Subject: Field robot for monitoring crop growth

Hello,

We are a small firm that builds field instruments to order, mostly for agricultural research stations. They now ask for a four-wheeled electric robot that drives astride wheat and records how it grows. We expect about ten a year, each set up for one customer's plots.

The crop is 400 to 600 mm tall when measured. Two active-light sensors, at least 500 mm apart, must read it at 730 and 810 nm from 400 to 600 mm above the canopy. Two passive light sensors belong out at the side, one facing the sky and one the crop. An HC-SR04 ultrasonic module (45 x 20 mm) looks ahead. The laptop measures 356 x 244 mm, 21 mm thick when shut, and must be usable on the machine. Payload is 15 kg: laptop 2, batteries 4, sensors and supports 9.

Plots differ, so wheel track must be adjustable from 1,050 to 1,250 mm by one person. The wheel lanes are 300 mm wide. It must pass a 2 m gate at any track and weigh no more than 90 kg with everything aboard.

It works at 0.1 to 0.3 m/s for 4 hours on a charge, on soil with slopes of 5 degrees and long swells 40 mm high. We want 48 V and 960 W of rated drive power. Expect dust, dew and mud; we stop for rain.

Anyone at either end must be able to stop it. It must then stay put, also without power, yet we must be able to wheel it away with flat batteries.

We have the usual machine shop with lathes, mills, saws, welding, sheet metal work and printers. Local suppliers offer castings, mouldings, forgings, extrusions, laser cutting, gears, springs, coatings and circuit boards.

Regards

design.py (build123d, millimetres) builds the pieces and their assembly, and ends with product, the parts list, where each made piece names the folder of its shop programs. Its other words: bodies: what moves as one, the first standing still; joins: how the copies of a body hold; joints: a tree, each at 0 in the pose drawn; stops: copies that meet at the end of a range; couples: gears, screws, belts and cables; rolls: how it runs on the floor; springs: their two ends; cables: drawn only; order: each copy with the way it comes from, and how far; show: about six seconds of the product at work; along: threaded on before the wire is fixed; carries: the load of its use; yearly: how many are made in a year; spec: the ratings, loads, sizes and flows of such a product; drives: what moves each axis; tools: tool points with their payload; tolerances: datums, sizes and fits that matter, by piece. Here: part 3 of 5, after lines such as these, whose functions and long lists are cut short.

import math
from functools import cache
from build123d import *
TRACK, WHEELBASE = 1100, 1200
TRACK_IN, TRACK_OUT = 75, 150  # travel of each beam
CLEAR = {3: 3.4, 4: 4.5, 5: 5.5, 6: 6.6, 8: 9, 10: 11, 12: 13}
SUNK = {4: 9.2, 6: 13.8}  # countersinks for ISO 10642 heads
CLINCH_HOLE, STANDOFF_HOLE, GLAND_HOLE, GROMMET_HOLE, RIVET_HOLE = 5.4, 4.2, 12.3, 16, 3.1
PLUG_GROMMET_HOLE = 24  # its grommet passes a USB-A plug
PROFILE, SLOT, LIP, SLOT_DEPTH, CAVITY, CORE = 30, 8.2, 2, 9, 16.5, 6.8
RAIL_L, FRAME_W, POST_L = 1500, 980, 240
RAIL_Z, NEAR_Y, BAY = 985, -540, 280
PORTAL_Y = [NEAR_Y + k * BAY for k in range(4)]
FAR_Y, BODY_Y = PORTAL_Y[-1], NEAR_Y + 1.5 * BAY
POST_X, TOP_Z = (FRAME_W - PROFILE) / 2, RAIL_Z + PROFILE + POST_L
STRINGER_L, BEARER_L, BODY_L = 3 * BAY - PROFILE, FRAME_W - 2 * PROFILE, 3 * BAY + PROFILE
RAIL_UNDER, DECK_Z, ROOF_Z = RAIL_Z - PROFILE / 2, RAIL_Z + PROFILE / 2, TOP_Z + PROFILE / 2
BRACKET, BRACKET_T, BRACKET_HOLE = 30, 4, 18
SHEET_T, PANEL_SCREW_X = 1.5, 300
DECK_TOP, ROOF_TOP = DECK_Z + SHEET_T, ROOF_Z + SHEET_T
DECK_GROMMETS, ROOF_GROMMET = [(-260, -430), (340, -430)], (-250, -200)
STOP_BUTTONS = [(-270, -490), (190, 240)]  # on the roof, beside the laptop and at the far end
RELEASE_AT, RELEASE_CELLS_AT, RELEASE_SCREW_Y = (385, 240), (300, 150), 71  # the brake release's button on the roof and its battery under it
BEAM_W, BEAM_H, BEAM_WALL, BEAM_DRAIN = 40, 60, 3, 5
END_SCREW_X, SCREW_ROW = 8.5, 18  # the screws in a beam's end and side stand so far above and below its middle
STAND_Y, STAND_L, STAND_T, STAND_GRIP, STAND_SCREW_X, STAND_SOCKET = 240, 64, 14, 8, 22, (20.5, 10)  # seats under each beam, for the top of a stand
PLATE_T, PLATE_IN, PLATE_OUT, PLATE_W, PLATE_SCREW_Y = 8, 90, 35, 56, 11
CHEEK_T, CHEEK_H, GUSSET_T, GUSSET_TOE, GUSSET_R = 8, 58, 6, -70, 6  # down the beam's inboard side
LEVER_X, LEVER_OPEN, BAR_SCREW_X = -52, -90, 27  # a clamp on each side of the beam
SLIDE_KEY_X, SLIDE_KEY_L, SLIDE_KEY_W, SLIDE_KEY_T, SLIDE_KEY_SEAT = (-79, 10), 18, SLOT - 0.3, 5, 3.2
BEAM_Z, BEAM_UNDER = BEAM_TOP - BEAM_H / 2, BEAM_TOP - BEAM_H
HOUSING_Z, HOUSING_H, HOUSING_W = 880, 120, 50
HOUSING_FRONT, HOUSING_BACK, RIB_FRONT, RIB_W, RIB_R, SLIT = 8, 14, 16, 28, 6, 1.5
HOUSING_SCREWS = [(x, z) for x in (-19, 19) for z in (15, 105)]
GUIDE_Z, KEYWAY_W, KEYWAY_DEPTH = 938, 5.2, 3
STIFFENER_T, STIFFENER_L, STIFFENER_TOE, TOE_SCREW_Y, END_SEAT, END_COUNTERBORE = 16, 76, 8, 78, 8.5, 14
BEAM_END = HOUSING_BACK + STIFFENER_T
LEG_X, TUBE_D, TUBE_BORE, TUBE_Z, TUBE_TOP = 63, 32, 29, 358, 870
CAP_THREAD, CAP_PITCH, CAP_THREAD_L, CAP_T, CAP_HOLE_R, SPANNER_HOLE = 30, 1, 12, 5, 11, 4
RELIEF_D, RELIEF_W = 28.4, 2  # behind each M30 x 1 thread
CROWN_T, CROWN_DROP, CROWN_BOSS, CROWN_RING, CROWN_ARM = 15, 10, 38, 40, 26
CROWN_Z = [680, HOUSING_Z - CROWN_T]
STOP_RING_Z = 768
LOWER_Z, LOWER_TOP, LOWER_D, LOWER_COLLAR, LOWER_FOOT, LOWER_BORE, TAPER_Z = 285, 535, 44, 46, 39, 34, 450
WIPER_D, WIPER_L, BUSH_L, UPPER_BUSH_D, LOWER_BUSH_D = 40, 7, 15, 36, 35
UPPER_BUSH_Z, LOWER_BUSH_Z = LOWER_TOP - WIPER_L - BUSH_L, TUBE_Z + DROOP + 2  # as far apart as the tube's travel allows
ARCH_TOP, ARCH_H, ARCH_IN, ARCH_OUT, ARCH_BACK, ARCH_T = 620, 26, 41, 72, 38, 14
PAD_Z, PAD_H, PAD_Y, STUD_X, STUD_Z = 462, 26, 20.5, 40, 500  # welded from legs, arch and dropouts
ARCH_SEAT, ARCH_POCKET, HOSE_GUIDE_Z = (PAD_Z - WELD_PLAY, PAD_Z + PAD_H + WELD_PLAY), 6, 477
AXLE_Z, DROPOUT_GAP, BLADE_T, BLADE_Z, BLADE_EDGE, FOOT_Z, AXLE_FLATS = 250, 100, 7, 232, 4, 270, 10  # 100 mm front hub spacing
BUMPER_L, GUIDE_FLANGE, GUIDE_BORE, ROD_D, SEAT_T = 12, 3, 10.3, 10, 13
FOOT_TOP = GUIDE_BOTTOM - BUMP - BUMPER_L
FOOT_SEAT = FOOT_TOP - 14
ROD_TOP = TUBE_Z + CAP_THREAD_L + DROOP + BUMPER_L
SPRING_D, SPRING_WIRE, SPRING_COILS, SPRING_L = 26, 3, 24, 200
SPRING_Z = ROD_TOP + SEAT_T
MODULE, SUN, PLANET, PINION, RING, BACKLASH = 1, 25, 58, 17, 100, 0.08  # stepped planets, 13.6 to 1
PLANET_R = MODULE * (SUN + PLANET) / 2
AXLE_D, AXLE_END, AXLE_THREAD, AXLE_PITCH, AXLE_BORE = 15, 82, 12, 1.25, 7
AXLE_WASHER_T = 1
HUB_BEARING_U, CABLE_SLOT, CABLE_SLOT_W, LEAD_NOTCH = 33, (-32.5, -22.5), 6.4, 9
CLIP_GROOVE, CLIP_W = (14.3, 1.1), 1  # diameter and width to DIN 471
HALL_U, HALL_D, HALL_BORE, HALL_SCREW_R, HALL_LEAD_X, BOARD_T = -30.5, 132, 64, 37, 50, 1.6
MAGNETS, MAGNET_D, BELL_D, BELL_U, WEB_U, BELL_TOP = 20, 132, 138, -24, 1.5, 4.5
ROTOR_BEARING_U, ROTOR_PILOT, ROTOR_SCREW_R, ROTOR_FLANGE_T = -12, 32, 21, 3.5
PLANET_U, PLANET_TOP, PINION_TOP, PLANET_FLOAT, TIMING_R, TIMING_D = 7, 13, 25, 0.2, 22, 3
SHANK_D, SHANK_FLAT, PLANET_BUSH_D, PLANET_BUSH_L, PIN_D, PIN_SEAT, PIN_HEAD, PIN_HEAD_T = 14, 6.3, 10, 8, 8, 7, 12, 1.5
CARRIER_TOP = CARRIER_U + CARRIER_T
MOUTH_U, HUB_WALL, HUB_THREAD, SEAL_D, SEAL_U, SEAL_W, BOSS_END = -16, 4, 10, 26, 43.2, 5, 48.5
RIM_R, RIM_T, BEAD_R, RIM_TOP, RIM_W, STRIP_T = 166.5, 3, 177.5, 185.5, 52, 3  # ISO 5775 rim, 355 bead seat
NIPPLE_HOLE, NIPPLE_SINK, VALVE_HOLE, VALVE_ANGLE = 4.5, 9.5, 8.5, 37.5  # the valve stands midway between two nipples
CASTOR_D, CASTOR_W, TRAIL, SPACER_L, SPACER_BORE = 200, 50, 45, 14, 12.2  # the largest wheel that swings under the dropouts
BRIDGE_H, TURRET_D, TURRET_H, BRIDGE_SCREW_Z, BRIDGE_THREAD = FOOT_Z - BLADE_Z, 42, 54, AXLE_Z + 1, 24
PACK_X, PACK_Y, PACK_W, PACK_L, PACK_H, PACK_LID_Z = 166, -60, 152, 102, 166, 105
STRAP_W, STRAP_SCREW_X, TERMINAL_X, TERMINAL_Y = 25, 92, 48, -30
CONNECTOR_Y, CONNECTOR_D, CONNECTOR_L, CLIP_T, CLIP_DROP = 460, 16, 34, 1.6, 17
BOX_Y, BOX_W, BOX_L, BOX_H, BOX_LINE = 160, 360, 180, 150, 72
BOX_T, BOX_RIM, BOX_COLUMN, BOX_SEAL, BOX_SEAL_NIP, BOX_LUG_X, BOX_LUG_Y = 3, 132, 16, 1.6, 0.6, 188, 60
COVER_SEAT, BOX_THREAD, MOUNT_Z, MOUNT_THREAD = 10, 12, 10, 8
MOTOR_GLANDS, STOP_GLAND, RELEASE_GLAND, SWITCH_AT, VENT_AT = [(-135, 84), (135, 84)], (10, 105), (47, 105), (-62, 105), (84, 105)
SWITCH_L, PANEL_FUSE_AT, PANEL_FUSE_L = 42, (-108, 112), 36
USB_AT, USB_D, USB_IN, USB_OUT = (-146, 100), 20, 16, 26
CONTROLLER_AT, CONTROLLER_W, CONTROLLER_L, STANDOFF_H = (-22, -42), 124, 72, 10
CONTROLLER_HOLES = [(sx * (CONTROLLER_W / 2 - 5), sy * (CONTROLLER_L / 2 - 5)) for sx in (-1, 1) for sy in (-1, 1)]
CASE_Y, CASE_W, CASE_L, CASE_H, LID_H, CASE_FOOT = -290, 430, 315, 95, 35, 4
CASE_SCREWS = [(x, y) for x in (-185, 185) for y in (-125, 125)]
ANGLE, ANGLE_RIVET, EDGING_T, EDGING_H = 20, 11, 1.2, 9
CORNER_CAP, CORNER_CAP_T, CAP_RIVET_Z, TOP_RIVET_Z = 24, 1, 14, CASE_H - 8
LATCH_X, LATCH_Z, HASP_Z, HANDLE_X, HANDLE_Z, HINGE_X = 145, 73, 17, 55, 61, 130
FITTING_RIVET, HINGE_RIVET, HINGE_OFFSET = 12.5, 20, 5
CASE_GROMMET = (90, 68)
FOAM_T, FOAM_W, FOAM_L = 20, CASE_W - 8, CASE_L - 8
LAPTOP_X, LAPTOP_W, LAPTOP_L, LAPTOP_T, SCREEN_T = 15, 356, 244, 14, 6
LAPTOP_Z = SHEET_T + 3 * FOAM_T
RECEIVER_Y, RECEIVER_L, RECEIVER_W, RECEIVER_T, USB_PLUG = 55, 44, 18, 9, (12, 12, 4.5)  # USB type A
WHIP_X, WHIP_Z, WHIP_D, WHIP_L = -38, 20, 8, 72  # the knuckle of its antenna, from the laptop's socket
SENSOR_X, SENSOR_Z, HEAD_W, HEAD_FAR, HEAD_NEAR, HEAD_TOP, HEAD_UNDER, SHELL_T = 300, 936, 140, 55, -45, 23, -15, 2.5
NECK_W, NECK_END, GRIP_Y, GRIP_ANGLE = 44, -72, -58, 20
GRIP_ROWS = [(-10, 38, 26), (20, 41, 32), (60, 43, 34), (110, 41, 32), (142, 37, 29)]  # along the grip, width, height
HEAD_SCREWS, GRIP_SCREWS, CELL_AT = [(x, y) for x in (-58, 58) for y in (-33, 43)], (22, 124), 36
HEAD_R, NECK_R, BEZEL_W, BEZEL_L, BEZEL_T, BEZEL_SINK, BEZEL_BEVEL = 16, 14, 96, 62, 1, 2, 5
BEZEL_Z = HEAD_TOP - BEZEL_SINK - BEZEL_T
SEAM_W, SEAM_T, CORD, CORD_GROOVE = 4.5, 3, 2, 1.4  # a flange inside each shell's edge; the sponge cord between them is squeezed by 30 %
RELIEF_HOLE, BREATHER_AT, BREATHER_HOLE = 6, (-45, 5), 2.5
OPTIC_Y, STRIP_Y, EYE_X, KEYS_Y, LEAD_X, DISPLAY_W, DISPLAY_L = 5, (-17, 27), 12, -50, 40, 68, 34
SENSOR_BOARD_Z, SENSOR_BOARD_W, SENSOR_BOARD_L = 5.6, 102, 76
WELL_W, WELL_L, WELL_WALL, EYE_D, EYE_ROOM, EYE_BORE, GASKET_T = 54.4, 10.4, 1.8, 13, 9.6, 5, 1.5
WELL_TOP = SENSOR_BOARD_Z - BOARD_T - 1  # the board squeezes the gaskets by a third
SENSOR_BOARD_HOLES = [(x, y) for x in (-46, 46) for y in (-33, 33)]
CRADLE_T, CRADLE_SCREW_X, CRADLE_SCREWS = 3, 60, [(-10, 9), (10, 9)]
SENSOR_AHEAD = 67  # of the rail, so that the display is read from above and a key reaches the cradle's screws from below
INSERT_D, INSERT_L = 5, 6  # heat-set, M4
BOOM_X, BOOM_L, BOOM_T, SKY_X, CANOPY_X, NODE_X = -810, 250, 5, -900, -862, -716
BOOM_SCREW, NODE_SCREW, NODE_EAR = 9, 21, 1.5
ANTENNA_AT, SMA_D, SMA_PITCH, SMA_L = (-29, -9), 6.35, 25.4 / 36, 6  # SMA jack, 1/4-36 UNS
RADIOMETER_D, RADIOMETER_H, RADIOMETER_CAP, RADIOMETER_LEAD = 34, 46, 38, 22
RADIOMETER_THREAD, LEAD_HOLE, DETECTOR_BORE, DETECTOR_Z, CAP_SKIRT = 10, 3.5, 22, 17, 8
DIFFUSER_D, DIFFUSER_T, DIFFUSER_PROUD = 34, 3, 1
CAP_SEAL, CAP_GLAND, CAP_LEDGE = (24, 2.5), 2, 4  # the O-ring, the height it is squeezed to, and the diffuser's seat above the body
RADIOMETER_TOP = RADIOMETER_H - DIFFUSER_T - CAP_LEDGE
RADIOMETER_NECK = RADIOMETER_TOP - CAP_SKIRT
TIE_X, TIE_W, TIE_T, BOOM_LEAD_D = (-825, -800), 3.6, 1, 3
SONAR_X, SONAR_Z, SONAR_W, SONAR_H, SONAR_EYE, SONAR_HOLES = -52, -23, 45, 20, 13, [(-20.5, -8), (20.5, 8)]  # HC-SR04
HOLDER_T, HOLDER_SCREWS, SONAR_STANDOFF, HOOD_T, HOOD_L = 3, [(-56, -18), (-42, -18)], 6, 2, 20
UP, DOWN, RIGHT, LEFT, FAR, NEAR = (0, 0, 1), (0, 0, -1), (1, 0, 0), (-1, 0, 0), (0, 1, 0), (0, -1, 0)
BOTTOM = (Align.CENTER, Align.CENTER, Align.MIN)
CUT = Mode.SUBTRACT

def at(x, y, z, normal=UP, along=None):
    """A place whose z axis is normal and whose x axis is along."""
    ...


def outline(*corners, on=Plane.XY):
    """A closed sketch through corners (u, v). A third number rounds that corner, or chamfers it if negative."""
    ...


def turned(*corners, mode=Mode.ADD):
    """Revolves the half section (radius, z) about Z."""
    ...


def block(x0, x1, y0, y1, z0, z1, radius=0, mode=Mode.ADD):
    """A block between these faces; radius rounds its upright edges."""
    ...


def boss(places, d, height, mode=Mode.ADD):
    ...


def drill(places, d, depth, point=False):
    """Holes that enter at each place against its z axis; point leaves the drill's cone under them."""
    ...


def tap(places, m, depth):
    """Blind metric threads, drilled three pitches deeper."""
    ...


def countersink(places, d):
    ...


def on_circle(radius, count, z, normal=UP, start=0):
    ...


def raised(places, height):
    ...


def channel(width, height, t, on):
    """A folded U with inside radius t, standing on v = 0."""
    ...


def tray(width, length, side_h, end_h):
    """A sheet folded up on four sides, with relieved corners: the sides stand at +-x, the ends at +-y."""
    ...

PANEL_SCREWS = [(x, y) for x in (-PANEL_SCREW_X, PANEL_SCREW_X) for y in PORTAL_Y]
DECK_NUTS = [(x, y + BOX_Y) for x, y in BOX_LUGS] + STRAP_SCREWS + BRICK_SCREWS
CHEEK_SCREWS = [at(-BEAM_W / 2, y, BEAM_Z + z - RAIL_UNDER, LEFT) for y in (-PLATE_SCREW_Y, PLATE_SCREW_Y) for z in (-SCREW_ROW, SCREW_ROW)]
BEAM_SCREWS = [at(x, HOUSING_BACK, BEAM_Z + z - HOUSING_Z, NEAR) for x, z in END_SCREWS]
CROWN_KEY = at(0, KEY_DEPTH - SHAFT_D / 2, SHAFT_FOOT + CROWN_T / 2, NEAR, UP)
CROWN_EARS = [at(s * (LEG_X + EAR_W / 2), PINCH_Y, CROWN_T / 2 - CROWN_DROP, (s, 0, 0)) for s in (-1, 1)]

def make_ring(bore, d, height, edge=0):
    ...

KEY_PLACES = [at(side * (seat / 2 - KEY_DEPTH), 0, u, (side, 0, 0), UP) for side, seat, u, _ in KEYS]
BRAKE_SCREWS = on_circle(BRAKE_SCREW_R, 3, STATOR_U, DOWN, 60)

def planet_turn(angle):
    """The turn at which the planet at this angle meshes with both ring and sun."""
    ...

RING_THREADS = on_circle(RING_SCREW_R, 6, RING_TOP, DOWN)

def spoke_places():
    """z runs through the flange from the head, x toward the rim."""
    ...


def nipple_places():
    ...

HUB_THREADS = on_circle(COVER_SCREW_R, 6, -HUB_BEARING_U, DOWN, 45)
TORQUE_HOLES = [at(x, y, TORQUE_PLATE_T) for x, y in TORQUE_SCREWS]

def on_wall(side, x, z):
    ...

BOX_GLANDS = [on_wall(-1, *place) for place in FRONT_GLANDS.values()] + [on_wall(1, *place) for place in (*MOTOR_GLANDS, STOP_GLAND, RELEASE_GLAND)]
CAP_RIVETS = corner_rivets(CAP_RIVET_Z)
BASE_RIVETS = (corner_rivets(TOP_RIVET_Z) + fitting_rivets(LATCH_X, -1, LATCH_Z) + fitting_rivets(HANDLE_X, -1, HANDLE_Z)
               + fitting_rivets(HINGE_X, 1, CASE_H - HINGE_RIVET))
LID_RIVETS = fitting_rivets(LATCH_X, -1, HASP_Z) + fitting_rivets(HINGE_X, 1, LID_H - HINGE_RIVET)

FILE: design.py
def make_case_base():
    with BuildPart() as base:
        tray(CASE_W, CASE_L, CASE_H - EDGING_T, CASE_H - EDGING_T)
        drill(CAP_RIVETS + BASE_RIVETS, RIVET_HOLE, SHEET_T)
        drill([at(x, y, SHEET_T) for x, y in CASE_SCREWS], CLEAR[6], SHEET_T)
        drill([at(-CASE_W / 2, *CASE_GROMMET, LEFT)], PLUG_GROMMET_HOLE, SHEET_T)
    return base.part


def make_case_lid():
    """Lies on its back, lined in black."""
    with BuildPart() as lid:
        tray(CASE_W, CASE_L, LID_H - EDGING_T, LID_H - EDGING_T)
        drill(CAP_RIVETS + LID_RIVETS, RIVET_HOLE, SHEET_T)
    return lid.part


def angle_rivets(*heights):
    return [place for z in heights for place in (at(ANGLE_RIVET, 0, z, NEAR), at(0, ANGLE_RIVET, z, LEFT))]


def make_corner(height, *rivet_heights):
    with BuildPart() as corner:
        extrude(outline((0, 0), (ANGLE, 0), (ANGLE, SHEET_T), (SHEET_T, SHEET_T), (SHEET_T, ANGLE), (0, ANGLE)), height, dir=UP)
        drill(angle_rivets(*rivet_heights), RIVET_HOLE, SHEET_T)
    return corner.part


def make_base_corner():
    return make_corner(CASE_H, CAP_RIVET_Z, TOP_RIVET_Z)


def make_lid_corner():
    return make_corner(LID_H, CAP_RIVET_Z)


def make_corner_cap():
    """Three wings round a ball; the angle's outer corner lies at the origin."""
    with BuildPart() as cap:
        block(-CORNER_CAP_T, CORNER_CAP, -CORNER_CAP_T, CORNER_CAP, -CORNER_CAP_T, CORNER_CAP)
        Sphere(CORNER_CAP, mode=Mode.INTERSECT)
        with Locations((2, 2, 2)):
            Sphere(5.5)
        block(0, CORNER_CAP + 1, 0, CORNER_CAP + 1, 0, CORNER_CAP + 1, mode=CUT)
        drill(raised(angle_rivets(CAP_RIVET_Z), CORNER_CAP_T), RIVET_HOLE, CORNER_CAP_T)
    return cap.part


def edging_section():
    gap = SHEET_T / 2 + 0.05
    half = [(gap + EDGING_T, 0, 0.6), (gap + EDGING_T, -EDGING_H), (gap, -EDGING_H), (gap, -EDGING_T)]
    return outline(*half, *[(-u, v, *edge) for u, v, *edge in reversed(half)])


def make_edging(wall):
    with BuildPart() as edging:
        extrude(Plane.YZ * edging_section(), wall / 2 + SHEET_T - ANGLE - 0.5, both=True)
    return edging.part


def make_long_edging():
    return make_edging(CASE_W)


def make_short_edging():
    return make_edging(CASE_L)


def rivet_plate(below, above):
    """The plate of a case fitting: z stands off the wall, y points to the rim."""
    block(-FITTING_RIVET - 4.5, FITTING_RIVET + 4.5, -below, above, 0, SHEET_T, radius=3)
    drill([at(s * FITTING_RIVET, 0, SHEET_T) for s in (-1, 1)], RIVET_HOLE, SHEET_T)


def make_latch():
    with BuildPart() as latch:
        rivet_plate(13, 12)
        block(-9, 9, -13, CASE_H - LATCH_Z - 2, SHEET_T, 9, radius=3)
        block(-6, 6, 8, 25, 2.2, 5.3, mode=CUT)  # takes the hasp
        boss([Pos(0, 3, 9)], 11, 1.5)
        block(-0.8, 0.8, 0, 6, 8, 11, mode=CUT)
    return latch.part


def make_hasp():
    rim = LID_H - HASP_Z
    with BuildPart() as hasp:
        rivet_plate(6, 6)
        block(-9, 9, -6, rim - 2, SHEET_T, 7, radius=3)
        block(-5, 5, rim - 3, rim + 10, 3, 4.5)
    return hasp.part


def make_hinge_leaf(moving):
    """A torque hinge about x; the wall lies at -y, the leaf reaches down it."""
    wall, knuckles = -HINGE_OFFSET, [(-7.8, 7.8)] if moving else [(-17, -8), (8, 17)]
    with BuildPart() as leaf:
        block(-17, 17, wall, wall + SHEET_T, -HINGE_RIVET - 7, -EDGING_H - 1)
        drill([at(s * FITTING_RIVET, wall + SHEET_T, -HINGE_RIVET, FAR) for s in (-1, 1)], RIVET_HOLE, SHEET_T)
        for x0, x1 in knuckles:
            block(x0, x1, wall + SHEET_T, wall + 2 * SHEET_T, -EDGING_H - 4, 0)
            boss([at(x0, 0, 0, RIGHT)], 7, x1 - x0)
        if moving:
            drill([at(8, 0, 0, RIGHT)], 3.1, 16)
        else:  # the pin, and the stop that holds the lid upright
            boss([at(-17, 0, 0, RIGHT)], 3, 34)
            extrude(outline((wall + SHEET_T, -24), (12, -2), (12, 2), (5, 2), (5, -4), (0, -10), (wall + SHEET_T, -10), on=Plane.YZ), 3, both=True)
    return leaf.part


def make_handle_mount():
    with BuildPart() as mount:
        rivet_plate(6, 6)
        extrude(outline((-6, SHEET_T), (6, SHEET_T), (6, 12, 4), (-6, 12, 4), on=Plane.YZ), 6, both=True)
        drill([at(6, 0, 7, RIGHT)], 5.3, 12)
    return mount.part


def make_handle_bail():
    """Hangs from the x axis."""
    half = [(HANDLE_X + 5, 0, 0), (HANDLE_X - 12, 0, 0), (HANDLE_X - 12, 0, -34)]
    with BuildPart() as bail:
        with BuildLine() as path:
            FilletPolyline(*half, *[(-x, y, z) for x, y, z in reversed(half)], radius=3.5)
        with BuildSketch(Plane.YZ.offset(HANDLE_X + 5)):
            Circle(2.5)
        sweep(path=path.line)
    return bail.part


def make_handle_grip():
    with BuildPart() as grip:
        with BuildSketch(Plane.YZ):
            with Locations((0, -34)):
                RectangleRounded(10, 15, 4)
                Circle(2.5, mode=CUT)
        extrude(amount=HANDLE_X - 16, both=True)
    return grip.part


def foam_sheet(holes=()):
    block(-FOAM_W / 2, FOAM_W / 2, -FOAM_L / 2, FOAM_L / 2, 0, FOAM_T, radius=5)
    if holes:
        drill([at(x, y, FOAM_T) for x, y in holes], 20, FOAM_T)


def make_foam_pad():
    with BuildPart() as pad:
        foam_sheet(CASE_SCREWS)
    return pad.part


def make_foam_nest():
    with BuildPart() as nest:
        foam_sheet(CASE_SCREWS)
        block(LAPTOP_X - LAPTOP_W / 2, LAPTOP_X + LAPTOP_W / 2, -LAPTOP_L / 2, LAPTOP_L / 2 + 4, 0, FOAM_T, radius=3, mode=CUT)
        block(-FOAM_W / 2, 0, RECEIVER_Y - RECEIVER_W, CASE_GROMMET[0] + 18, 0, FOAM_T, mode=CUT)  # room for the plugs and the receiver
    return nest.part


def make_lid_foam():
    with BuildPart() as foam:
        foam_sheet()
    return foam.part


SCREEN_HINGE = (LAPTOP_L / 2, LAPTOP_T + SCREEN_T / 2 + 0.5)
LAPTOP_SOCKET, PLUGGED = Pos(-LAPTOP_W / 2, RECEIVER_Y, LAPTOP_T / 2), (Align.MIN, Align.CENTER, Align.CENTER)


def make_laptop_base():
    y, z = SCREEN_HINGE
    with BuildPart() as base:
        block(-LAPTOP_W / 2, LAPTOP_W / 2, -LAPTOP_L / 2, LAPTOP_L / 2, 0, LAPTOP_T, radius=8)
        block(-160, 160, -14, 94, LAPTOP_T - 1.5, LAPTOP_T, radius=3, mode=CUT)
        block(-55, 55, -104, -34, LAPTOP_T - 0.5, LAPTOP_T, radius=3, mode=CUT)
        with Locations((0, 40, LAPTOP_T - 1.5)):
            with GridLocations(21, 21, 15, 5):
                Box(17, 17, 1.5, align=BOTTOM)
        for x in (-150, 120):
            boss([at(x, y, z, RIGHT)], SCREEN_T, 30)
            block(x, x + 30, y - 2.5, y, LAPTOP_T - 2, z)
        with Locations(LAPTOP_SOCKET):
            Box(*USB_PLUG, align=PLUGGED, mode=CUT)
    return base.part


def make_laptop_screen():
    """Stands on its hinge, the x axis, and faces -y."""
    r = SCREEN_T / 2
    with BuildPart() as screen:
        extrude(outline((-LAPTOP_W / 2, 0), (LAPTOP_W / 2, 0), (LAPTOP_W / 2, LAPTOP_L, 8), (-LAPTOP_W / 2, LAPTOP_L, 8), on=Plane.XZ), r, both=True)
        boss([at(-LAPTOP_W / 2, 0, 0, RIGHT)], SCREEN_T, LAPTOP_W)
        block(-166, 166, -r, 1 - r, 26, LAPTOP_L - 14, mode=CUT)
        for x in (-150, 120):
            block(x - 0.2, x + 30.2, -r, r, -r, 5, mode=CUT)
    return screen.part


def make_radio_receiver():
    """Its plug points to +x from the origin; a fork on its back carries the antenna."""
    with BuildPart() as receiver:
        block(-RECEIVER_L, 0, -RECEIVER_W / 2, RECEIVER_W / 2, -RECEIVER_T / 2, RECEIVER_T / 2, radius=2)
        Box(*USB_PLUG, align=PLUGGED)
        boss([Pos(WHIP_X, 0, 0)], WHIP_D, WHIP_Z + 3)
        block(WHIP_X - 1.5, WHIP_X + 1.5, -WHIP_D, WHIP_D, WHIP_Z - 4, WHIP_Z + 3, mode=CUT)
        boss([at(WHIP_X - 2, 0, WHIP_Z, RIGHT)], 2, 4)
    return receiver.part


def make_receiver_antenna():
    """Folds about the x axis, to lie under the lid."""
    with BuildPart() as whip:
        turned((0, 5.5), (WHIP_D / 2, 5.5), (WHIP_D / 2 - 1, WHIP_L, 2), (0, WHIP_L))
        extrude(outline((-3, 6), (-3, -3, 2.5), (3, -3, 2.5), (3, 6), on=Plane.YZ), 1.45, both=True)
        drill([at(2, 0, 0, RIGHT)], 2.06, 4)
    return whip.part


# ================================================================ sensors
def on_grip(distance):
    """A place on the grip's axis: z runs along it, y points up from its parting."""
    return Pos(0, GRIP_Y, 0) * Rot(90 + GRIP_ANGLE, 0, 0) * Pos(0, 0, distance)

@cache
def sensor_body(wall):
    """The crop sensor's outside, or with wall the room in it; z = 0 is the parting of the head."""
    w, neck = HEAD_W / 2 - wall, NECK_W / 2 - wall
    half = [(w, HEAD_FAR - wall, HEAD_R - wall), (w, HEAD_NEAR + wall, HEAD_R - wall), (neck, HEAD_NEAR + wall, NECK_R + wall),
            (neck, NECK_END + wall, 12 - wall)]
    with BuildPart() as grip:
        for distance, width, height in GRIP_ROWS:
            with BuildSketch(Plane(on_grip(min(distance, GRIP_ROWS[-1][0] - wall)))):
                RectangleRounded(width - 2 * wall, height - 2 * wall, 11 - wall)
        loft()
        fillet(grip.faces().filter_by(GeomType.PLANE).sort_by(Axis.Y)[0].edges(), 4 - wall)
    with BuildPart() as body:
        plan = outline(*half, *[(-x, y, r) for x, y, r in reversed(half)], on=Plane.XY.offset(HEAD_UNDER + wall))
        extrude(plan, HEAD_TOP - HEAD_UNDER - 2 * wall, dir=UP)
        fillet(body.faces().sort_by(Axis.Z)[-1].edges(), 8 - wall)
        fillet(body.faces().sort_by(Axis.Z)[0].edges(), 5 - wall)
        add(grip.part)
    return body.part


def parting_band(low, high):
    """Seen from the side, what lies between these heights above the parting, which bends down along the grip."""
    def line(height):
        end = (on_grip(200) * Pos(0, height, 0)).position
        return [(100, height), (GRIP_Y - height * math.tan(math.radians(GRIP_ANGLE / 2)), height), (end.Y, end.Z)]

    return outline(*line(low), *reversed(line(high)), on=Plane.YZ)


def seam_plan(inset):
    """The shells' edge seen from above, drawn in by so much."""
    w, grip = HEAD_W / 2 - inset, GRIP_ROWS[0][1] / 2 - inset
    rows = [(width / 2 - inset, on_grip(min(distance, GRIP_ROWS[-1][0] - inset)).position.Y) for distance, width, _ in GRIP_ROWS[1:]]
    half = [(w, HEAD_FAR - inset, HEAD_R - inset), (w, HEAD_NEAR + inset, HEAD_R - inset), (grip, HEAD_NEAR + inset, NECK_R + inset),
            *rows[:-1], (*rows[-1], 8 - inset)]
    return outline(*half, *[(-x, *rest) for x, *rest in reversed(half)])


@cache
def seam_cord():
    """The sealing cord as it lies in the lower shell's groove."""
    with BuildPart() as track:
        extrude(seam_plan((SEAM_W - CORD) / 2), HEAD_W, both=True)
        extrude(seam_plan((SEAM_W + CORD) / 2), HEAD_W, both=True, mode=CUT)
        extrude(parting_band(-CORD_GROOVE, CORD - CORD_GROOVE), HEAD_W, both=True, mode=Mode.INTERSECT)
    return track.part


@cache
def sensor_room():
    """The room in the shells, less the flanges at their seam."""
    with BuildPart() as flanges:
        extrude(parting_band(-SEAM_T, SEAM_T), HEAD_W, both=True)
        extrude(seam_plan(SEAM_W), HEAD_W, both=True, mode=CUT)
    with BuildPart() as room:
        add(sensor_body(SHELL_T))
        add(flanges.part, mode=CUT)
    return room.part


RELIEF_AT = at(LEAD_X, HEAD_FAR, 0, FAR)


def sensor_half(side):
    """The hollow shell above (1) or below (-1) the parting, with its screw columns and the cell's cradle."""
    add(sensor_body(0))
    add(sensor_room(), mode=CUT)
    boss([Pos(x, y, HEAD_UNDER + 1) for x, y in HEAD_SCREWS], 9.5, HEAD_TOP - HEAD_UNDER - 2.5)
    boss([on_grip(distance) * at(0, -14, 0, FAR) for distance in GRIP_SCREWS], 9.5, 28)
    for distance in (CELL_AT + 12, CELL_AT + 54):
        with BuildSketch(Plane(on_grip(distance))) as rib:
            Rectangle(22, 30.5)
            Circle(9.4, mode=CUT)
        extrude(rib.sketch, 2)
    boss(raised([RELIEF_AT], -SEAM_W), RELIEF_HOLE + 5, SEAM_W - 1)
    drill([RELIEF_AT], RELIEF_HOLE, SEAM_W)
    extrude(parting_band(0, -side * 60), HEAD_W, both=True, mode=CUT)


# Their heads are bedded in silicone
SHELL_SCREWS = [at(x, y, -3, DOWN) for x, y in HEAD_SCREWS] + [on_grip(distance) * at(0, -3, 0, NEAR) for distance in GRIP_SCREWS]
SENSOR_BOARD = Pos(0, OPTIC_Y, SENSOR_BOARD_Z) * Rot(0, 180, 0)
CRADLE_PLACES = [at(s * HEAD_W / 2, y, z, (s, 0, 0)) for s in (-1, 1) for y, z in CRADLE_SCREWS]


def keys(grow):
    with BuildSketch() as sketch:
        with PolarLocations(8, 4):
            SlotOverall(9 + grow, 4.5 + grow, rotation=90)
    return sketch.sketch


def make_sensor_top():
    with BuildPart() as top:
        sensor_half(1)
        posts = [at(x, OPTIC_Y + y, SENSOR_BOARD_Z, DOWN) for x, y in SENSOR_BOARD_HOLES]
        boss([post * Rot(180, 0, 0) for post in posts], 7, HEAD_TOP - SENSOR_BOARD_Z - 1.5)
        boss(raised(CRADLE_PLACES, -10), 2 * INSERT_D, 9)
        drill(posts, 2.3, 9)
        drill(CRADLE_PLACES, INSERT_D, INSERT_L + 1.5)
        drill([place * Pos(0, 0, -3) for place in SHELL_SCREWS], 2.3, 8)
        w, l, pad = BEZEL_W / 2 + 0.2, BEZEL_L / 2 + 0.2, BEZEL_BEVEL - 1
        block(-w - pad, w + pad, OPTIC_Y - l - pad, OPTIC_Y + l + pad, BEZEL_Z - 1.5, HEAD_TOP - 1, radius=4 + pad)
        block(-w, w, OPTIC_Y - l, OPTIC_Y + l, BEZEL_Z, HEAD_TOP, radius=4, mode=CUT)  # the bezel lies in a bevelled well
        for z, grow in ((HEAD_TOP - BEZEL_SINK, 0), (HEAD_TOP, BEZEL_BEVEL)):
            with BuildSketch(Plane((0, OPTIC_Y, z))):
                RectangleRounded(2 * (w + grow), 2 * (l + grow), 4 + grow)
        loft(ruled=True, mode=CUT)
        block(-DISPLAY_W / 2 - 0.3, DISPLAY_W / 2 + 0.3, OPTIC_Y - DISPLAY_L / 2 - 0.3, OPTIC_Y + DISPLAY_L / 2 + 0.3, BEZEL_Z - 3, HEAD_TOP, mode=CUT)
        extrude(Pos(0, KEYS_Y, HEAD_TOP - 4) * keys(0.6), 4, mode=CUT)
    return top.part


def make_sensor_bottom():
    with BuildPart() as bottom:
        sensor_half(-1)
        with Locations(*[on_grip(distance) * Pos(0, -9, 0) for distance in (CELL_AT - 2.3, CELL_AT + 68.3)]):  # the cell's end stops
            Box(12, 12, 2, align=BOTTOM)
        drill(SHELL_SCREWS, 3.2, 3)
        boss(SHELL_SCREWS, 6.2, 16, mode=CUT)
        w, l = WELL_W / 2, WELL_L / 2
        for y in STRIP_Y:  # light wells up to the board, with a ledge for the lens and a recess for the glass
            block(-34, 34, y - l - WELL_WALL, y + l + WELL_WALL, HEAD_UNDER + 1, 0)
            block(-w - WELL_WALL, w + WELL_WALL, y - l - WELL_WALL, y + l + WELL_WALL, 0, WELL_TOP)
            block(-w, w, y - l, y + l, HEAD_UNDER + 6.5, WELL_TOP, mode=CUT)
            block(-25, 25, y - 3.5, y + 3.5, HEAD_UNDER, 0, mode=CUT)
            block(-32.3, 32.3, y - 5.3, y + 5.3, HEAD_UNDER, HEAD_UNDER + 1.5, mode=CUT)
        eyes = [at(s * EYE_X, OPTIC_Y, 0) for s in (-1, 1)]
        boss(raised(eyes, HEAD_UNDER + 1), EYE_D, WELL_TOP - HEAD_UNDER - 1)
        boss(eyes, EYE_ROOM, WELL_TOP, mode=CUT)
        drill(eyes, EYE_BORE, -HEAD_UNDER)
        drill(eyes, 6.3, 3)
        boss([eye * Pos(0, 0, HEAD_UNDER) for eye in eyes], 8.3, 1.5, mode=CUT)
        add(seam_cord(), mode=CUT)
        drill([at(*BREATHER_AT, HEAD_UNDER, DOWN)], BREATHER_HOLE, SHELL_T)  # under a membrane, so that cooling draws no water in
    return bottom.part


def make_shell_seal():
    """One length of cord; its ends butt on the strain relief in a dab of silicone."""
    with BuildPart() as seal:
        add(seam_cord())
        drill([RELIEF_AT], RELIEF_HOLE, SEAM_W)
    return seal.part


def make_well_gasket():
    w, l = WELL_W / 2, WELL_L / 2
    with BuildPart() as gasket:
        block(-w - WELL_WALL, w + WELL_WALL, -l - WELL_WALL, l + WELL_WALL, 0, GASKET_T, radius=1)
        block(-w, w, -l, l, 0, GASKET_T, radius=0.5, mode=CUT)
    return gasket.part


def make_eye_gasket():
    return make_ring(EYE_ROOM, EYE_D, GASKET_T)


def make_sensor_board():
    with BuildPart() as board:
        block(-SENSOR_BOARD_W / 2, SENSOR_BOARD_W / 2, -SENSOR_BOARD_L / 2, SENSOR_BOARD_L / 2, 0, BOARD_T)
        drill([at(x, y, BOARD_T) for x, y in SENSOR_BOARD_HOLES], 3.2, BOARD_T)
    return board.part


def make_strain_relief():
    """The two shells squeeze its waist onto the lead; z = 0 is their outside."""
    with BuildPart() as relief:
        turned((1.75, -SEAM_W - 1.5), (4.5, -SEAM_W - 1.5), (4.5, -SEAM_W), (3.2, -SEAM_W), (3.2, 0), (4.5, 0), (4.5, 1.5), (2.6, 6), (1.75, 6))
    return relief.part


def make_bezel():
    with BuildPart() as bezel:
        block(-BEZEL_W / 2, BEZEL_W / 2, -BEZEL_L / 2, BEZEL_L / 2, 0, BEZEL_T, radius=4)
        block(2 - DISPLAY_W / 2, DISPLAY_W / 2 - 2, 2 - DISPLAY_L / 2, DISPLAY_L / 2 - 2, 0, BEZEL_T, radius=0.5, mode=CUT)
    return bezel.part


def make_display():
    with BuildPart() as display:
        block(-DISPLAY_W / 2, DISPLAY_W / 2, -DISPLAY_L / 2, DISPLAY_L / 2, -7, 0)
    return display.part


def make_keypad():
    with BuildPart() as keypad:
        boss([Pos(0, 0, -3)], 25, 3)
        extrude(keys(0), SHELL_T + 1.5)
        fillet(keypad.edges().group_by(Axis.Z)[-1], 0.8)
    return keypad.part


def make_cover_glass():
    with BuildPart() as glass:
        Box(64, 10, 1.5, align=BOTTOM)
    return glass.part


def make_strip_lens():
    with BuildPart() as lens:
        with BuildSketch(Plane.YZ):
            with BuildLine():
                Polyline((-5, 0.8), (-5, 0), (5, 0), (5, 0.8))
                ThreePointArc((5, 0.8), (0, 4), (-5, 0.8))
            make_face()
        extrude(amount=27, both=True)
    return lens.part


def make_round_lens():
    with BuildPart() as lens:
        turned((0, 0), (3, 0), (3, 3, 2.5), (0, 3))
    return lens.part


def make_disc(d, height):
    with BuildPart() as disc:
        Cylinder(d / 2, height, align=BOTTOM)
    return disc.part


CRADLE_HOLES = [at(s * CRADLE_SCREW_X, 0, CRADLE_T) for s in (-1, 1)]


def cradle_blank():
    """Lies on its back: z = 0 is the rail's underside. It slides along the rail's slot, and its ears reach forward."""
    depth, width, web = RAIL_UNDER - SENSOR_Z, HEAD_W + 2 * CRADLE_T, PROFILE / 2
    root, tip, nose = 15, depth - 3, -SENSOR_AHEAD - 18
    with BuildPart() as cradle:
        extrude(channel(width, tip, CRADLE_T, Plane.XZ), -nose, both=True)
        ear = outline((-web, 0), (web, 0), (web, root, 4), (-web, tip, 4), (nose, tip, 4), (nose, tip - 13, 4), (-web, root, 3), on=Plane.YZ)
        extrude(ear, width, both=True, mode=Mode.INTERSECT)
        drill([at(width / 2, y - SENSOR_AHEAD, depth - z, RIGHT) for y, z in CRADLE_SCREWS], CLEAR[4], width)
    return cradle.part


def make_sensor_cradle():
    with BuildPart() as cradle:
        add(cradle_blank())
        drill(CRADLE_HOLES, CLEAR[6], CRADLE_T)
    return cradle.part


BOOM_SCREWS, NODE_SCREWS = ([at(NODE_X + s * half - BOOM_X, 0, BOOM_T) for s in (-1, 1)] for half in (BOOM_SCREW, NODE_SCREW))


def boom_blank():
    with BuildPart() as blank:
        block(-BOOM_L / 2, BOOM_L / 2, -PROFILE / 2, PROFILE / 2, 0, BOOM_T, radius=4)
        drill([at(x - BOOM_X, 0, BOOM_T) for x in (SKY_X, CANOPY_X)], CLEAR[5], BOOM_T)
    return blank.part


def make_boom():
    with BuildPart() as boom:
        add(boom_blank())
        drill(BOOM_SCREWS, CLEAR[6], BOOM_T)
        countersink(BOOM_SCREWS, SUNK[6])
        drill(NODE_SCREWS, 4, BOOM_T)
    return boom.part


def make_radiometer_body():
    r, thread, top = RADIOMETER_D / 2, CAP_THREAD / 2, RADIOMETER_TOP
    with BuildPart() as body:
        turned((0, 0), (r, 0, -1), (r, RADIOMETER_NECK), (RELIEF_D / 2, RADIOMETER_NECK), (RELIEF_D / 2, RADIOMETER_NECK + RELIEF_W),
               (thread, RADIOMETER_NECK + RELIEF_W), (thread, top, -0.8), (0, top))
        drill([at(0, 0, top)], DETECTOR_BORE, top - DETECTOR_Z)
        tap([at(0, 0, 0, DOWN)], 5, RADIOMETER_THREAD)
        drill([at(0, r, RADIOMETER_LEAD, FAR)], LEAD_HOLE, r)
    return body.part


def make_radiometer_cap():
    """z = 0 is the top of the body. It screws down to the body's shoulder, on an O-ring.
    The diffuser is bedded in silicone and stands above the rim, so that nothing shades it and no water stays on it."""
    r, thread, seat, top = RADIOMETER_CAP / 2, CAP_THREAD / 2, DIFFUSER_D / 2 + 0.2, CAP_LEDGE + DIFFUSER_T - DIFFUSER_PROUD
    window, gland = DETECTOR_BORE / 2, thread - CAP_PITCH / 2
    with BuildPart() as cap:
        turned((thread, -CAP_SKIRT), (r, -CAP_SKIRT), (r, top, -1), (seat, top), (seat, CAP_LEDGE), (window, CAP_LEDGE), (window, CAP_GLAND), (gland, CAP_GLAND),
               (gland, 0), (thread, 0))
    return cap.part


def make_o_ring(bore, cord):
    with BuildPart() as ring:
        Torus((bore + cord) / 2, cord / 2)
    return ring.part


def make_cable_tie():
    """Lies round the boom and a lead on each of its edges; the x axis is the boom's middle."""
    w = PROFILE / 2 + BOOM_LEAD_D
    with BuildPart() as tie:
        with BuildSketch(Plane.YZ):
            SlotOverall(2 * (w + TIE_T), BOOM_T + 2 * TIE_T)
            SlotOverall(2 * w, BOOM_T, mode=CUT)
        extrude(amount=TIE_W / 2, both=True)
        block(-3, 3, -PROFILE / 2, 6 - PROFILE / 2, -BOOM_T / 2 - 5, -BOOM_T / 2, radius=1)
    return tie.part


def make_radio_node():
    with BuildPart() as node:
        extrude(outline((-14, 0), (14, 0), (14, 8, 2), (-14, 14, 2), on=Plane.XZ), 14, both=True)
        block(-NODE_SCREW - 13, NODE_SCREW + 6, -14, 14, 0, NODE_EAR, radius=3)
        drill([at(s * NODE_SCREW, 0, NODE_EAR) for s in (-1, 1)], CLEAR[4], NODE_EAR)
        boss([Pos(*ANTENNA_AT, NODE_EAR)], SMA_D, SMA_L)
    return node.part


def make_antenna():
    with BuildPart() as antenna:
        turned((0, SMA_L + 0.5), (SMA_D / 2, SMA_L + 0.5), (SMA_D / 2, 0), (4.2, 0), (4.2, 12), (2.5, 16), (2.5, 57, 2), (0, 57))
    return antenna.part


def make_sonar_holder():
    """A hood that is open below for the plug. z = 0 is the gusset's near face, x and y are measured from the middle of the module."""
    w, h = SONAR_W / 2 + 0.5, SONAR_H / 2 + 0.5
    with BuildPart() as holder:
        block(-w - HOOD_T, w + HOOD_T, -h - 1, h + HOOD_T, 0, HOLDER_T + HOOD_L, radius=1)
        block(-w, w, -h - 1, h, HOLDER_T, HOLDER_T + HOOD_L, mode=CUT)
        posts = [at(x, y, HOLDER_T) for x, y in SONAR_HOLES]
        boss(posts, 5.6, SONAR_STANDOFF)
        drill(raised(posts, SONAR_STANDOFF), 1.75, SONAR_STANDOFF)
        drill([at(x - SONAR_X, z - SONAR_Z, HOLDER_T) for x, z in HOLDER_SCREWS], CLEAR[4], HOLDER_T)
    return holder.part


def make_sonar():
    with BuildPart() as sonar:
        block(-SONAR_W / 2, SONAR_W / 2, -SONAR_H / 2, SONAR_H / 2, 0, BOARD_T)
        eyes = [Pos(s * SONAR_EYE, 0, BOARD_T) for s in (-1, 1)]
        boss(eyes, 16, 12)
        drill(raised(eyes, 12), 13, 1)
        block(-5, 5, 4.5, 8.5, BOARD_T, BOARD_T + 3.5, radius=1.9)  # crystal
        for x in (-14, 0, 14):  # chips
            block(x - 3, x + 3, -4.5, 4.5, -1.75, 0)
        block(-5.1, 5.1, -SONAR_H / 2 - 6, 2.5 - SONAR_H / 2, -2.5, 0)  # header
        drill([at(x, y, BOARD_T) for x, y in SONAR_HOLES], 2.4, BOARD_T)
    return sonar.part


# ================================================================ standard parts
def socket(across, top, depth):
    with BuildSketch(Plane.XY.offset(top)) as key:
        RegularPolygon(across / 2, 6, major_radius=False)
    extrude(key.sketch, -depth, mode=CUT)


def shank(d, length):
    return [(d / 2, -length, -min(0.6, 0.12 * d)), (0, -length)]


@cache
def make_cap_screw(d, length):
    head, key = {4: (7, 3), 5: (8.5, 4), 6: (10, 5), 8: (13, 6), 10: (16, 8)}[d]
    with BuildPart() as screw:
        turned((0, d), (head / 2, d, -0.1 * d), (head / 2, 0), (d / 2, 0), *shank(d, length))
        socket(key, d, 0.55 * d)
    return screw.part


@cache
def make_button_screw(d, length):
    head, key = {3: (5.7, 2), 4: (7.6, 2.5), 5: (9.5, 3), 6: (10.5, 4), 8: (14, 5)}[d]
    high = 0.55 * d
    with BuildPart() as screw:
        turned((0, high), (0.62 * key, high), (head / 2, 0.45 * high, 0.4 * d), (head / 2, 0), (d / 2, 0), *shank(d, length))
        socket(key, high, 0.6 * high)
    return screw.part


@cache
def make_countersunk_screw(d, length):
    with BuildPart() as screw:
        turned((0, 0), (1.12 * d, 0), (d / 2, -0.62 * d), *shank(d, length))
        socket({4: 2.5, 6: 4}[d], 0, 0.44 * d)
    return screw.part


@cache
def make_set_screw(d, length):
    with BuildPart() as screw:
        turned((0, 0), (d / 2, 0), *shank(d, length))
        socket(d / 2, 0, 0.39 * length)
    return screw.part


@cache
def make_tapping_screw(d, length):
    with BuildPart() as screw:
        turned((0, 0.83 * d), (0.95 * d, 0.83 * d, 0.35 * d), (0.95 * d, 0), (d / 2, 0), (d / 2, 0.8 * d - length), (0.1 * d, -length), (0, -length))
        with Locations(at(0, 0, 0.83 * d), at(0, 0, 0.83 * d, UP, FAR)):
            Box(d, 0.22 * d, d, mode=CUT)
    return screw.part


def hexagon(across, height):
    with BuildSketch() as flats:
        RegularPolygon(across / 2, 6, major_radius=False)
    extrude(flats.sketch, height)
    turned((0, 0), (0.58 * across, 0, -0.06 * across), (0.58 * across, height, -0.06 * across), (0, height), mode=Mode.INTERSECT)


@cache
def make_nut(d, across, height, insert=0):
    with BuildPart() as nut:
        hexagon(across, height)
        if insert:
            turned((0, height), (0.47 * across, height), (0.4 * across, height + insert), (0, height + insert))
        drill([at(0, 0, height + insert)], d, height + insert)
    return nut.part


def make_hexagon_bolt(d, length):
    with BuildPart() as bolt:
        hexagon(1.5 * d, 0.625 * d)
        turned((0, 0), (d / 2, 0), *shank(d, length))
    return bolt.part


def make_clinch_nut():
    with BuildPart() as nut:
        turned((2, -0.9), (CLINCH_HOLE / 2, -0.9), (CLINCH_HOLE / 2, 0), (3.95, 0), (3.95, 2), (2, 2))
    return nut.part


def make_insert():
    with BuildPart() as insert:
        turned((2, 0), (INSERT_D / 2, 0), (INSERT_D / 2, -INSERT_L), (2, -INSERT_L))
    return insert.part


def make_rivet(grip):
    with BuildPart() as rivet:
        turned((0, 1.8), (2.62, 1.8, 1.75), (2.62, 0), (1.5, 0), (1.5, -grip), (2.62, -grip), (2.62, -grip - 1.8, 1.75), (0, -grip - 1.8))
    return rivet.part


BEARINGS = {"6001": (12, 28, 8), "6002": (15, 32, 9), "6802": (15, 24, 5)}


@cache
def make_inner_ring(name):
    bore, d, width = BEARINGS[name]
    return make_ring(bore, bore + 0.32 * (d - bore), width)


@cache
def make_outer_ring(name):
    """With the balls and both seals."""
    bore, d, width = BEARINGS[name]
    inside, lip = (bore + 0.32 * (d - bore)) / 2 + 0.05, (d - 0.25 * (d - bore)) / 2
    with BuildPart() as ring:
        turned((inside, 0.3), (lip, 0.3), (lip, 0), (d / 2, 0), (d / 2, width), (lip, width), (lip, width - 0.3), (inside, width - 0.3))
    return ring.part


# ================================================================ places
SIDES, CORNERS = ["left", "right"], ["near left", "near right", "far left", "far right"]
FORKS = [Pos(sx * TRACK / 2, sy * WHEELBASE / 2, 0) for sy in (-1, 1) for sx in (-1, 1)]
MOUNTS = [fork * Rot(0, 0, 180 * (k >= 2)) for k, fork in enumerate(FORKS)]  # +y runs along the beam
SLIDES = [Pos(sx * TRACK / 2, y, RAIL_UNDER) * Rot(0, 0, 180 * (sx < 0)) for y in (NEAR_Y, FAR_Y) for sx in (-1, 1)]  # -x is inboard
HUBS = [fork * at(0, 0, AXLE_Z, RIGHT) for fork in FORKS[2:]]
CASTORS = FORKS[:2]
CASTOR_HUBS = [fork * at(0, TRAIL, CASTOR_D / 2, RIGHT) for fork in CASTORS]
PLANETS = on_circle(PLANET_R, 3, 0)
TIMED_PLANETS = [place * Rot(0, 0, planet_turn(120 * k) - 120 * k) for k, place in enumerate(PLANETS)]
PACKS = [Pos(s * PACK_X, PACK_Y, DECK_TOP) for s in (-1, 1)]
BOX = Pos(0, BOX_Y, DECK_TOP)
MOUNT = BOX * Pos(0, 0, MOUNT_Z)
PACK_PLUGS = [PACKS[i] * at(s * TERMINAL_X, TERMINAL_Y, SHEET_T + PACK_H, UP, lead) for i, s, lead in ((0, -1, LEFT), (0, 1, RIGHT), (1, -1, LEFT), (1, 1, NEAR))]
CASE = Pos(0, CASE_Y, ROOF_TOP + CASE_FOOT)
LID_HINGE = CASE * Pos(0, CASE_L / 2 + HINGE_OFFSET, CASE_H)
LID = LID_HINGE * Rot(-90, 0, 0) * Pos(0, -CASE_L / 2 - HINGE_OFFSET, LID_H) * Rot(0, 180, 0)
HANDLE = CASE * Pos(0, -CASE_L / 2 - 7, HANDLE_Z)
LAPTOP = CASE * Pos(LAPTOP_X, 0, LAPTOP_Z)
WHIP = LAPTOP * LAPTOP_SOCKET * Pos(WHIP_X, 0, WHIP_Z)
SENSORS = [Pos(s * SENSOR_X, NEAR_Y - SENSOR_AHEAD, SENSOR_Z) for s in (-1, 1)]
RADIOMETERS = [at(SKY_X, NEAR_Y, DECK_Z + BOOM_T), at(CANOPY_X, NEAR_Y, DECK_Z, DOWN)]
NODE = Pos(NODE_X, NEAR_Y, DECK_Z + BOOM_T)
SONAR_HOLDER = SLIDES[1] * at(SONAR_X, -PLATE_W / 2, SONAR_Z, NEAR)
SONAR = SONAR_HOLDER * Pos(0, 0, HOLDER_T + SONAR_STANDOFF)
CLIPS = [at(s * (TRACK - BEAM_W) / 2, CONNECTOR_Y, BEAM_Z + SCREW_ROW, (-s, 0, 0), (0, s, 0)) for s in (-1, 1)]
CONNECTORS = [at(s * ((TRACK - BEAM_W - CONNECTOR_D) / 2 - 1), CONNECTOR_Y - 10, BEAM_Z + SCREW_ROW - CLIP_DROP, FAR) for s in (-1, 1)]
FLIP = Rot(180, 0, 0)


def within(frames, *places):
    return [frame * place for frame in frames for place in places]


def both_legs(z):
    return within(FORKS, Pos(-LEG_X, 0, z), Pos(LEG_X, 0, z))


def spring_leg(z):
    return within(FORKS, Pos(-LEG_X, 0, z))


def corner_angles(frame):
    return [frame * Pos(sx * (CASE_W / 2 + SHEET_T), sy * (CASE_L / 2 + SHEET_T), 0) * Rot(0, 0, 90 * k)
            for k, (sx, sy) in enumerate([(-1, -1), (1, -1), (1, 1), (-1, 1)])]


POSTS = [Pos(s * POST_X, y, (RAIL_Z + TOP_Z) / 2) for s in (-1, 1) for y in PORTAL_Y]
STRINGERS = [Pos(s * POST_X, BODY_Y, z) for s in (-1, 1) for z in (RAIL_Z, TOP_Z)]
BRACKETS = [at(s * BEARER_L / 2, y, z, normal, (-s, 0, 0)) for s in (-1, 1) for y in PORTAL_Y for z, normal in ((DECK_Z, UP), (DECK_Z + POST_L, DOWN))]
GLANDS = within([BOX], *BOX_GLANDS)
PANEL_FUSE, VENT, SWITCH, USB = within([BOX], on_wall(1, *PANEL_FUSE_AT), on_wall(1, *VENT_AT), on_wall(1, *SWITCH_AT), on_wall(-1, *USB_AT))
BEHIND_WALL = Pos(0, 0, -BOX_T) * FLIP
STOP_BLOCKS = [at(x, y, ROOF_Z, DOWN) for x, y in STOP_BUTTONS]
RELEASE_BLOCK, RELEASE_CELLS = at(*RELEASE_AT, ROOF_Z, DOWN), at(*RELEASE_CELLS_AT, ROOF_Z, DOWN)
STANDOFFS = [MOUNT * Pos(CONTROLLER_AT[0] + x, CONTROLLER_AT[1] + y, 0) for x, y in CONTROLLER_HOLES]
AXLE_ENDS = within(HUBS, *[Rot(0, turn, 0) * Pos(0, 0, DROPOUT_GAP / 2 + BLADE_T) for turn in (180, 0)])
BRIDGE_ENDS = within(CASTORS, *[at(s * (DROPOUT_GAP / 2 + BLADE_T), 0, BRIDGE_SCREW_Z, (s, 0, 0)) for s in (-1, 1)])
HUB_BEARINGS = within(HUBS, FLIP * Pos(0, 0, HUB_BEARING_U), Pos(0, 0, HUB_BEARING_U))
ROTOR_BEARINGS = within(HUBS, Pos(0, 0, ROTOR_BEARING_U), Pos(0, 0, ROTOR_BEARING_U + 5))
SWIVEL_BEARINGS = within(CASTORS, at(0, 0, BLADE_Z + 9, DOWN), at(0, 0, BLADE_Z + TURRET_H - 9))
CASTOR_BEARINGS = within(CASTOR_HUBS, FLIP * Pos(0, 0, SPACER_L / 2), Pos(0, 0, SPACER_L / 2))

# Where slot nuts and rivet nuts sit: on the profile's face, x along it.
SEATS = {
    "Bracket": within(BRACKETS, at(BRACKET_HOLE, 0, 0), at(0, 0, BRACKET_HOLE, RIGHT, UP)),
    "Deck": [at(x, y, DECK_Z) for x, y in PANEL_SCREWS],
    "Roof": [at(x, y, ROOF_Z) for x, y in PANEL_SCREWS],
    "Plate": within(SLIDES, *[at(0, y, -PLATE_T, UP, FAR) for y in (-PLATE_SCREW_Y, PLATE_SCREW_Y)]),
    "Cheek": within(SLIDES, *CHEEK_SCREWS),
    "Toe": within(MOUNTS, at(0, TOE_SCREW_Y, BEAM_UNDER, DOWN, FAR)),
    "Stand": within(MOUNTS, *[at(0, WHEELBASE / 2 - STAND_Y + s * STAND_SCREW_X, BEAM_UNDER, DOWN, FAR) for s in (-1, 1)]),
    "Stop": within(SLIDES, at(-TRACK_IN - PLATE_IN - 5, 0, 0, DOWN), at(TRACK_OUT + PLATE_OUT + 5, 0, 0, DOWN)),
    "Cradle": within(SENSORS, *[at(s * CRADLE_SCREW_X, SENSOR_AHEAD, RAIL_UNDER - SENSOR_Z, DOWN) for s in (-1, 1)]),
    "Boom": [at(NODE_X + s * BOOM_SCREW, NEAR_Y, DECK_Z) for s in (-1, 1)],
    "Clip": CLIPS,
}

PLACES = {
    # body frame
    "Cross rail": [Pos(0, y, RAIL_Z) for y in (NEAR_Y, FAR_Y)],
    "Top rail": [Pos(0, y, TOP_Z) for y in (NEAR_Y, FAR_Y)],
    "Stringer": STRINGERS,
    "Bearer": [Pos(0, y, z) for z in (RAIL_Z, TOP_Z) for y in PORTAL_Y[1:3]],
    "Post": POSTS,
    "Post screw": within(POSTS, *[at(0, 0, s * (POST_L / 2 + LIP), (0, 0, s)) for s in (-1, 1)]),
    "Stringer screw": within(STRINGERS, *[at(0, s * (STRINGER_L / 2 + LIP), 0, (0, s, 0)) for s in (-1, 1)]),
    "Corner bracket": BRACKETS,
    **{f"{use} nut": seats for use, seats in SEATS.items()},
    "Bracket screw": raised(SEATS["Bracket"], BRACKET_T),
    "Rail cover": [at(0, y + s * PROFILE / 2, z, (0, s, 0)) for s, y in ((-1, NEAR_Y), (1, FAR_Y)) for z in (RAIL_Z, TOP_Z)],
    "Post cover": within(POSTS, at(0, -PROFILE / 2, 0, NEAR, UP)),
    "End cap": [at(s * length / 2, y, z, (s, 0, 0)) for length, z in ((RAIL_L, RAIL_Z), (FRAME_W, TOP_Z)) for y in (NEAR_Y, FAR_Y) for s in (-1, 1)],
    "Deck": [Pos(0, BODY_Y, DECK_Z)],
    "Deck screw": raised(SEATS["Deck"], SHEET_T),
    "Deck clinch nut": [at(x, y, DECK_Z, DOWN) for x, y in DECK_NUTS],
    "Deck grommet": [Pos(x, y, DECK_Z) for x, y in DECK_GROMMETS],
    "Roof": [Pos(0, BODY_Y, ROOF_Z)],
    "Roof screw": raised(SEATS["Roof"], SHEET_T),
    "Grommet": [Pos(*ROOF_GROMMET, ROOF_Z), CASE * at(SHEET_T - CASE_W / 2, *CASE_GROMMET, LEFT)],
    "Stop screw": SEATS["Stop"],
    # beams
    "Left beam": [Pos(-TRACK / 2, 0, BEAM_Z)],
    "Right beam": [Pos(TRACK / 2, 0, BEAM_Z)],
    "Beam plug": within(MOUNTS, at(0, BEAM_END, BEAM_Z, NEAR)),
    "Track plate": SLIDES,
    "Plate screw": raised(SEATS["Plate"], PLATE_T),
    "Cheek screw": raised(SEATS["Cheek"], CHEEK_T),
    "Slide key": within(SLIDES, *[Pos(x, 0, -SLIDE_KEY_SEAT) for x in SLIDE_KEY_X]),
    "Slide bar": raised(SLIDES, LIP),
    "Clamp lever": within(SLIDES, Pos(LEVER_X, 0, -PLATE_T)),
    "Bar screw": within(SLIDES, at(BAR_SCREW_X, 0, -PLATE_T, DOWN)),
    "Stiffener": raised(MOUNTS, HOUSING_Z),
    "Beam screw": within(raised(MOUNTS, HOUSING_Z), *raised(BEAM_SCREWS, -END_SEAT)),
    "Toe screw": raised(SEATS["Toe"], STIFFENER_TOE),
    "Stand seat": within(MOUNTS, at(0, WHEELBASE / 2 - STAND_Y, BEAM_UNDER, DOWN, FAR)),
    "Stand screw": raised(SEATS["Stand"], STAND_GRIP),
    "Shaft housing": raised(MOUNTS, HOUSING_Z),
    "Housing screw": within(MOUNTS, *[at(x, -HOUSING_FRONT, HOUSING_Z + z, NEAR) for x, z in HOUSING_SCREWS]),
    "Guide screw": within(MOUNTS, at(0, -RIB_FRONT - 0.5, GUIDE_Z, NEAR)),
    # upper forks
    "Vertical shaft": raised(MOUNTS, HOUSING_Z),
    "Steerer": raised(FORKS, CROWN_Z[0] + CROWN_T),
    "Crown key": within(raised(MOUNTS, HOUSING_Z), CROWN_KEY),
    "Crown": within(MOUNTS, *[Pos(0, 0, z) for z in CROWN_Z]),
    "Pinch screw": within(MOUNTS, *[Pos(0, 0, z) * ear for z in CROWN_Z for ear in CROWN_EARS]),
    "Upper tube": both_legs(TUBE_Z),
    "Stop ring": both_legs(STOP_RING_Z),
    "Top cap": both_legs(TUBE_TOP),
    "Preload screw": spring_leg(TUBE_TOP + CAP_T),
    "Plunger": spring_leg(SPRING_Z + SPRING_L),
    "Near spring": spring_leg(SPRING_Z)[:2],
    "Far spring": spring_leg(SPRING_Z)[2:],
    "Rod guide": within(spring_leg(TUBE_Z), FLIP),
    "Damper rod": within(FORKS, Pos(LEG_X, 0, TUBE_TOP - CAP_THREAD_L)),

    # lower forks
    "Lower leg": both_legs(LOWER_Z),
    "Dropout": within(FORKS, *[Rot(0, 0, turn) * Pos(LEG_X, 0, AXLE_Z) for turn in (180, 0)]),
    "Arch": within(FORKS, at(0, ARCH_BACK, PAD_Z, NEAR)),
    "Brake stud": within(FORKS, *[at(s * STUD_X, ARCH_BACK, STUD_Z, FAR) for s in (-1, 1)]),
    "Hose guide": spring_leg(HOSE_GUIDE_Z),
    "Lower bush": both_legs(LOWER_BUSH_Z),
    "Upper bush": both_legs(UPPER_BUSH_Z),
    "Wiper seal": both_legs(LOWER_TOP - WIPER_L),
    "Spring rod": spring_leg(FOOT_TOP),
    "Spring seat": spring_leg(ROD_TOP),
    "Bump stop": spring_leg(FOOT_TOP),
    "Rebound stop": spring_leg(ROD_TOP - BUMPER_L),
    "Damper body": within(FORKS, Pos(LEG_X, 0, FOOT_TOP)),
    "Foot screw": within(both_legs(FOOT_SEAT), FLIP),
    # hub motors
    **{name: HUBS for name in ("Axle", "Stator carrier", "Stator", "Winding", "Magnet ring", "Rotor bell", "Rotor hub", "Brake", "Brake disc",
                               "Planet carrier", "Ring gear", "Hub shell", "Hub cover", "Rim", "Rim strip", "Tyre")},
    "Sun gear": within(HUBS, Rot(0, 0, 180 / SUN)),
    "Brake screw": within(HUBS, *BRAKE_SCREWS),
    "Hall board": raised(HUBS, HALL_U),
    "Hall board screw": within(HUBS, *on_circle(HALL_SCREW_R, 3, HALL_U, DOWN, 60)),
    "Rotor screw": within(HUBS, *on_circle(ROTOR_SCREW_R, 3, BELL_TOP, start=60)),
    "Rotor bearing inner": ROTOR_BEARINGS,
    "Rotor bearing outer": ROTOR_BEARINGS,
    "Axle sleeve": raised(HUBS, ROTOR_BEARING_U + 10),
    "Carrier key": within(HUBS, *KEY_PLACES[:2]),
    "Key": within(HUBS, KEY_PLACES[2]),
    "Cable bush": within(HUBS, at(0, 0, -AXLE_END, DOWN)),
    "Lead grommet": within(HUBS, at(0, 0, sum(CABLE_SLOT) / 2, RIGHT, UP)),
    "Circlip": raised(HUBS, CARRIER_TOP),
    "Shim pack": raised(HUBS, CARRIER_TOP + CLIP_W),
    "Planet pin": within(HUBS, *PLANETS),
    "Planet gear": within(HUBS, *TIMED_PLANETS),
    "Planet pinion": within(HUBS, *TIMED_PLANETS),
    "Planet bush": within(within(HUBS, *PLANETS), Pos(0, 0, PLANET_U), Pos(0, 0, PINION_TOP - PLANET_BUSH_L)),
    "Ring bush": within(HUBS, *RING_THREADS),
    "Ring screw": within(HUBS, *RING_THREADS),
    "Hub bearing inner": HUB_BEARINGS,
    "Hub bearing outer": HUB_BEARINGS,
    "Lip seal": raised(HUB_BEARINGS, SEAL_U - HUB_BEARING_U),
    "Hub screw": within(HUBS, *raised(HUB_THREADS, HUB_WALL)),
    "Spoke": within(HUBS, *spoke_places()),
    "Nipple": within(HUBS, *nipple_places()),
    "Valve": within(HUBS, Rot(0, 0, VALVE_ANGLE) * at(RIM_R + RIM_T, 0, 0, LEFT)),
    "Axle washer": raised(AXLE_ENDS, -BLADE_T - AXLE_WASHER_T),
    "Torque plate": AXLE_ENDS,
    "Torque screw": within(AXLE_ENDS, *TORQUE_HOLES),
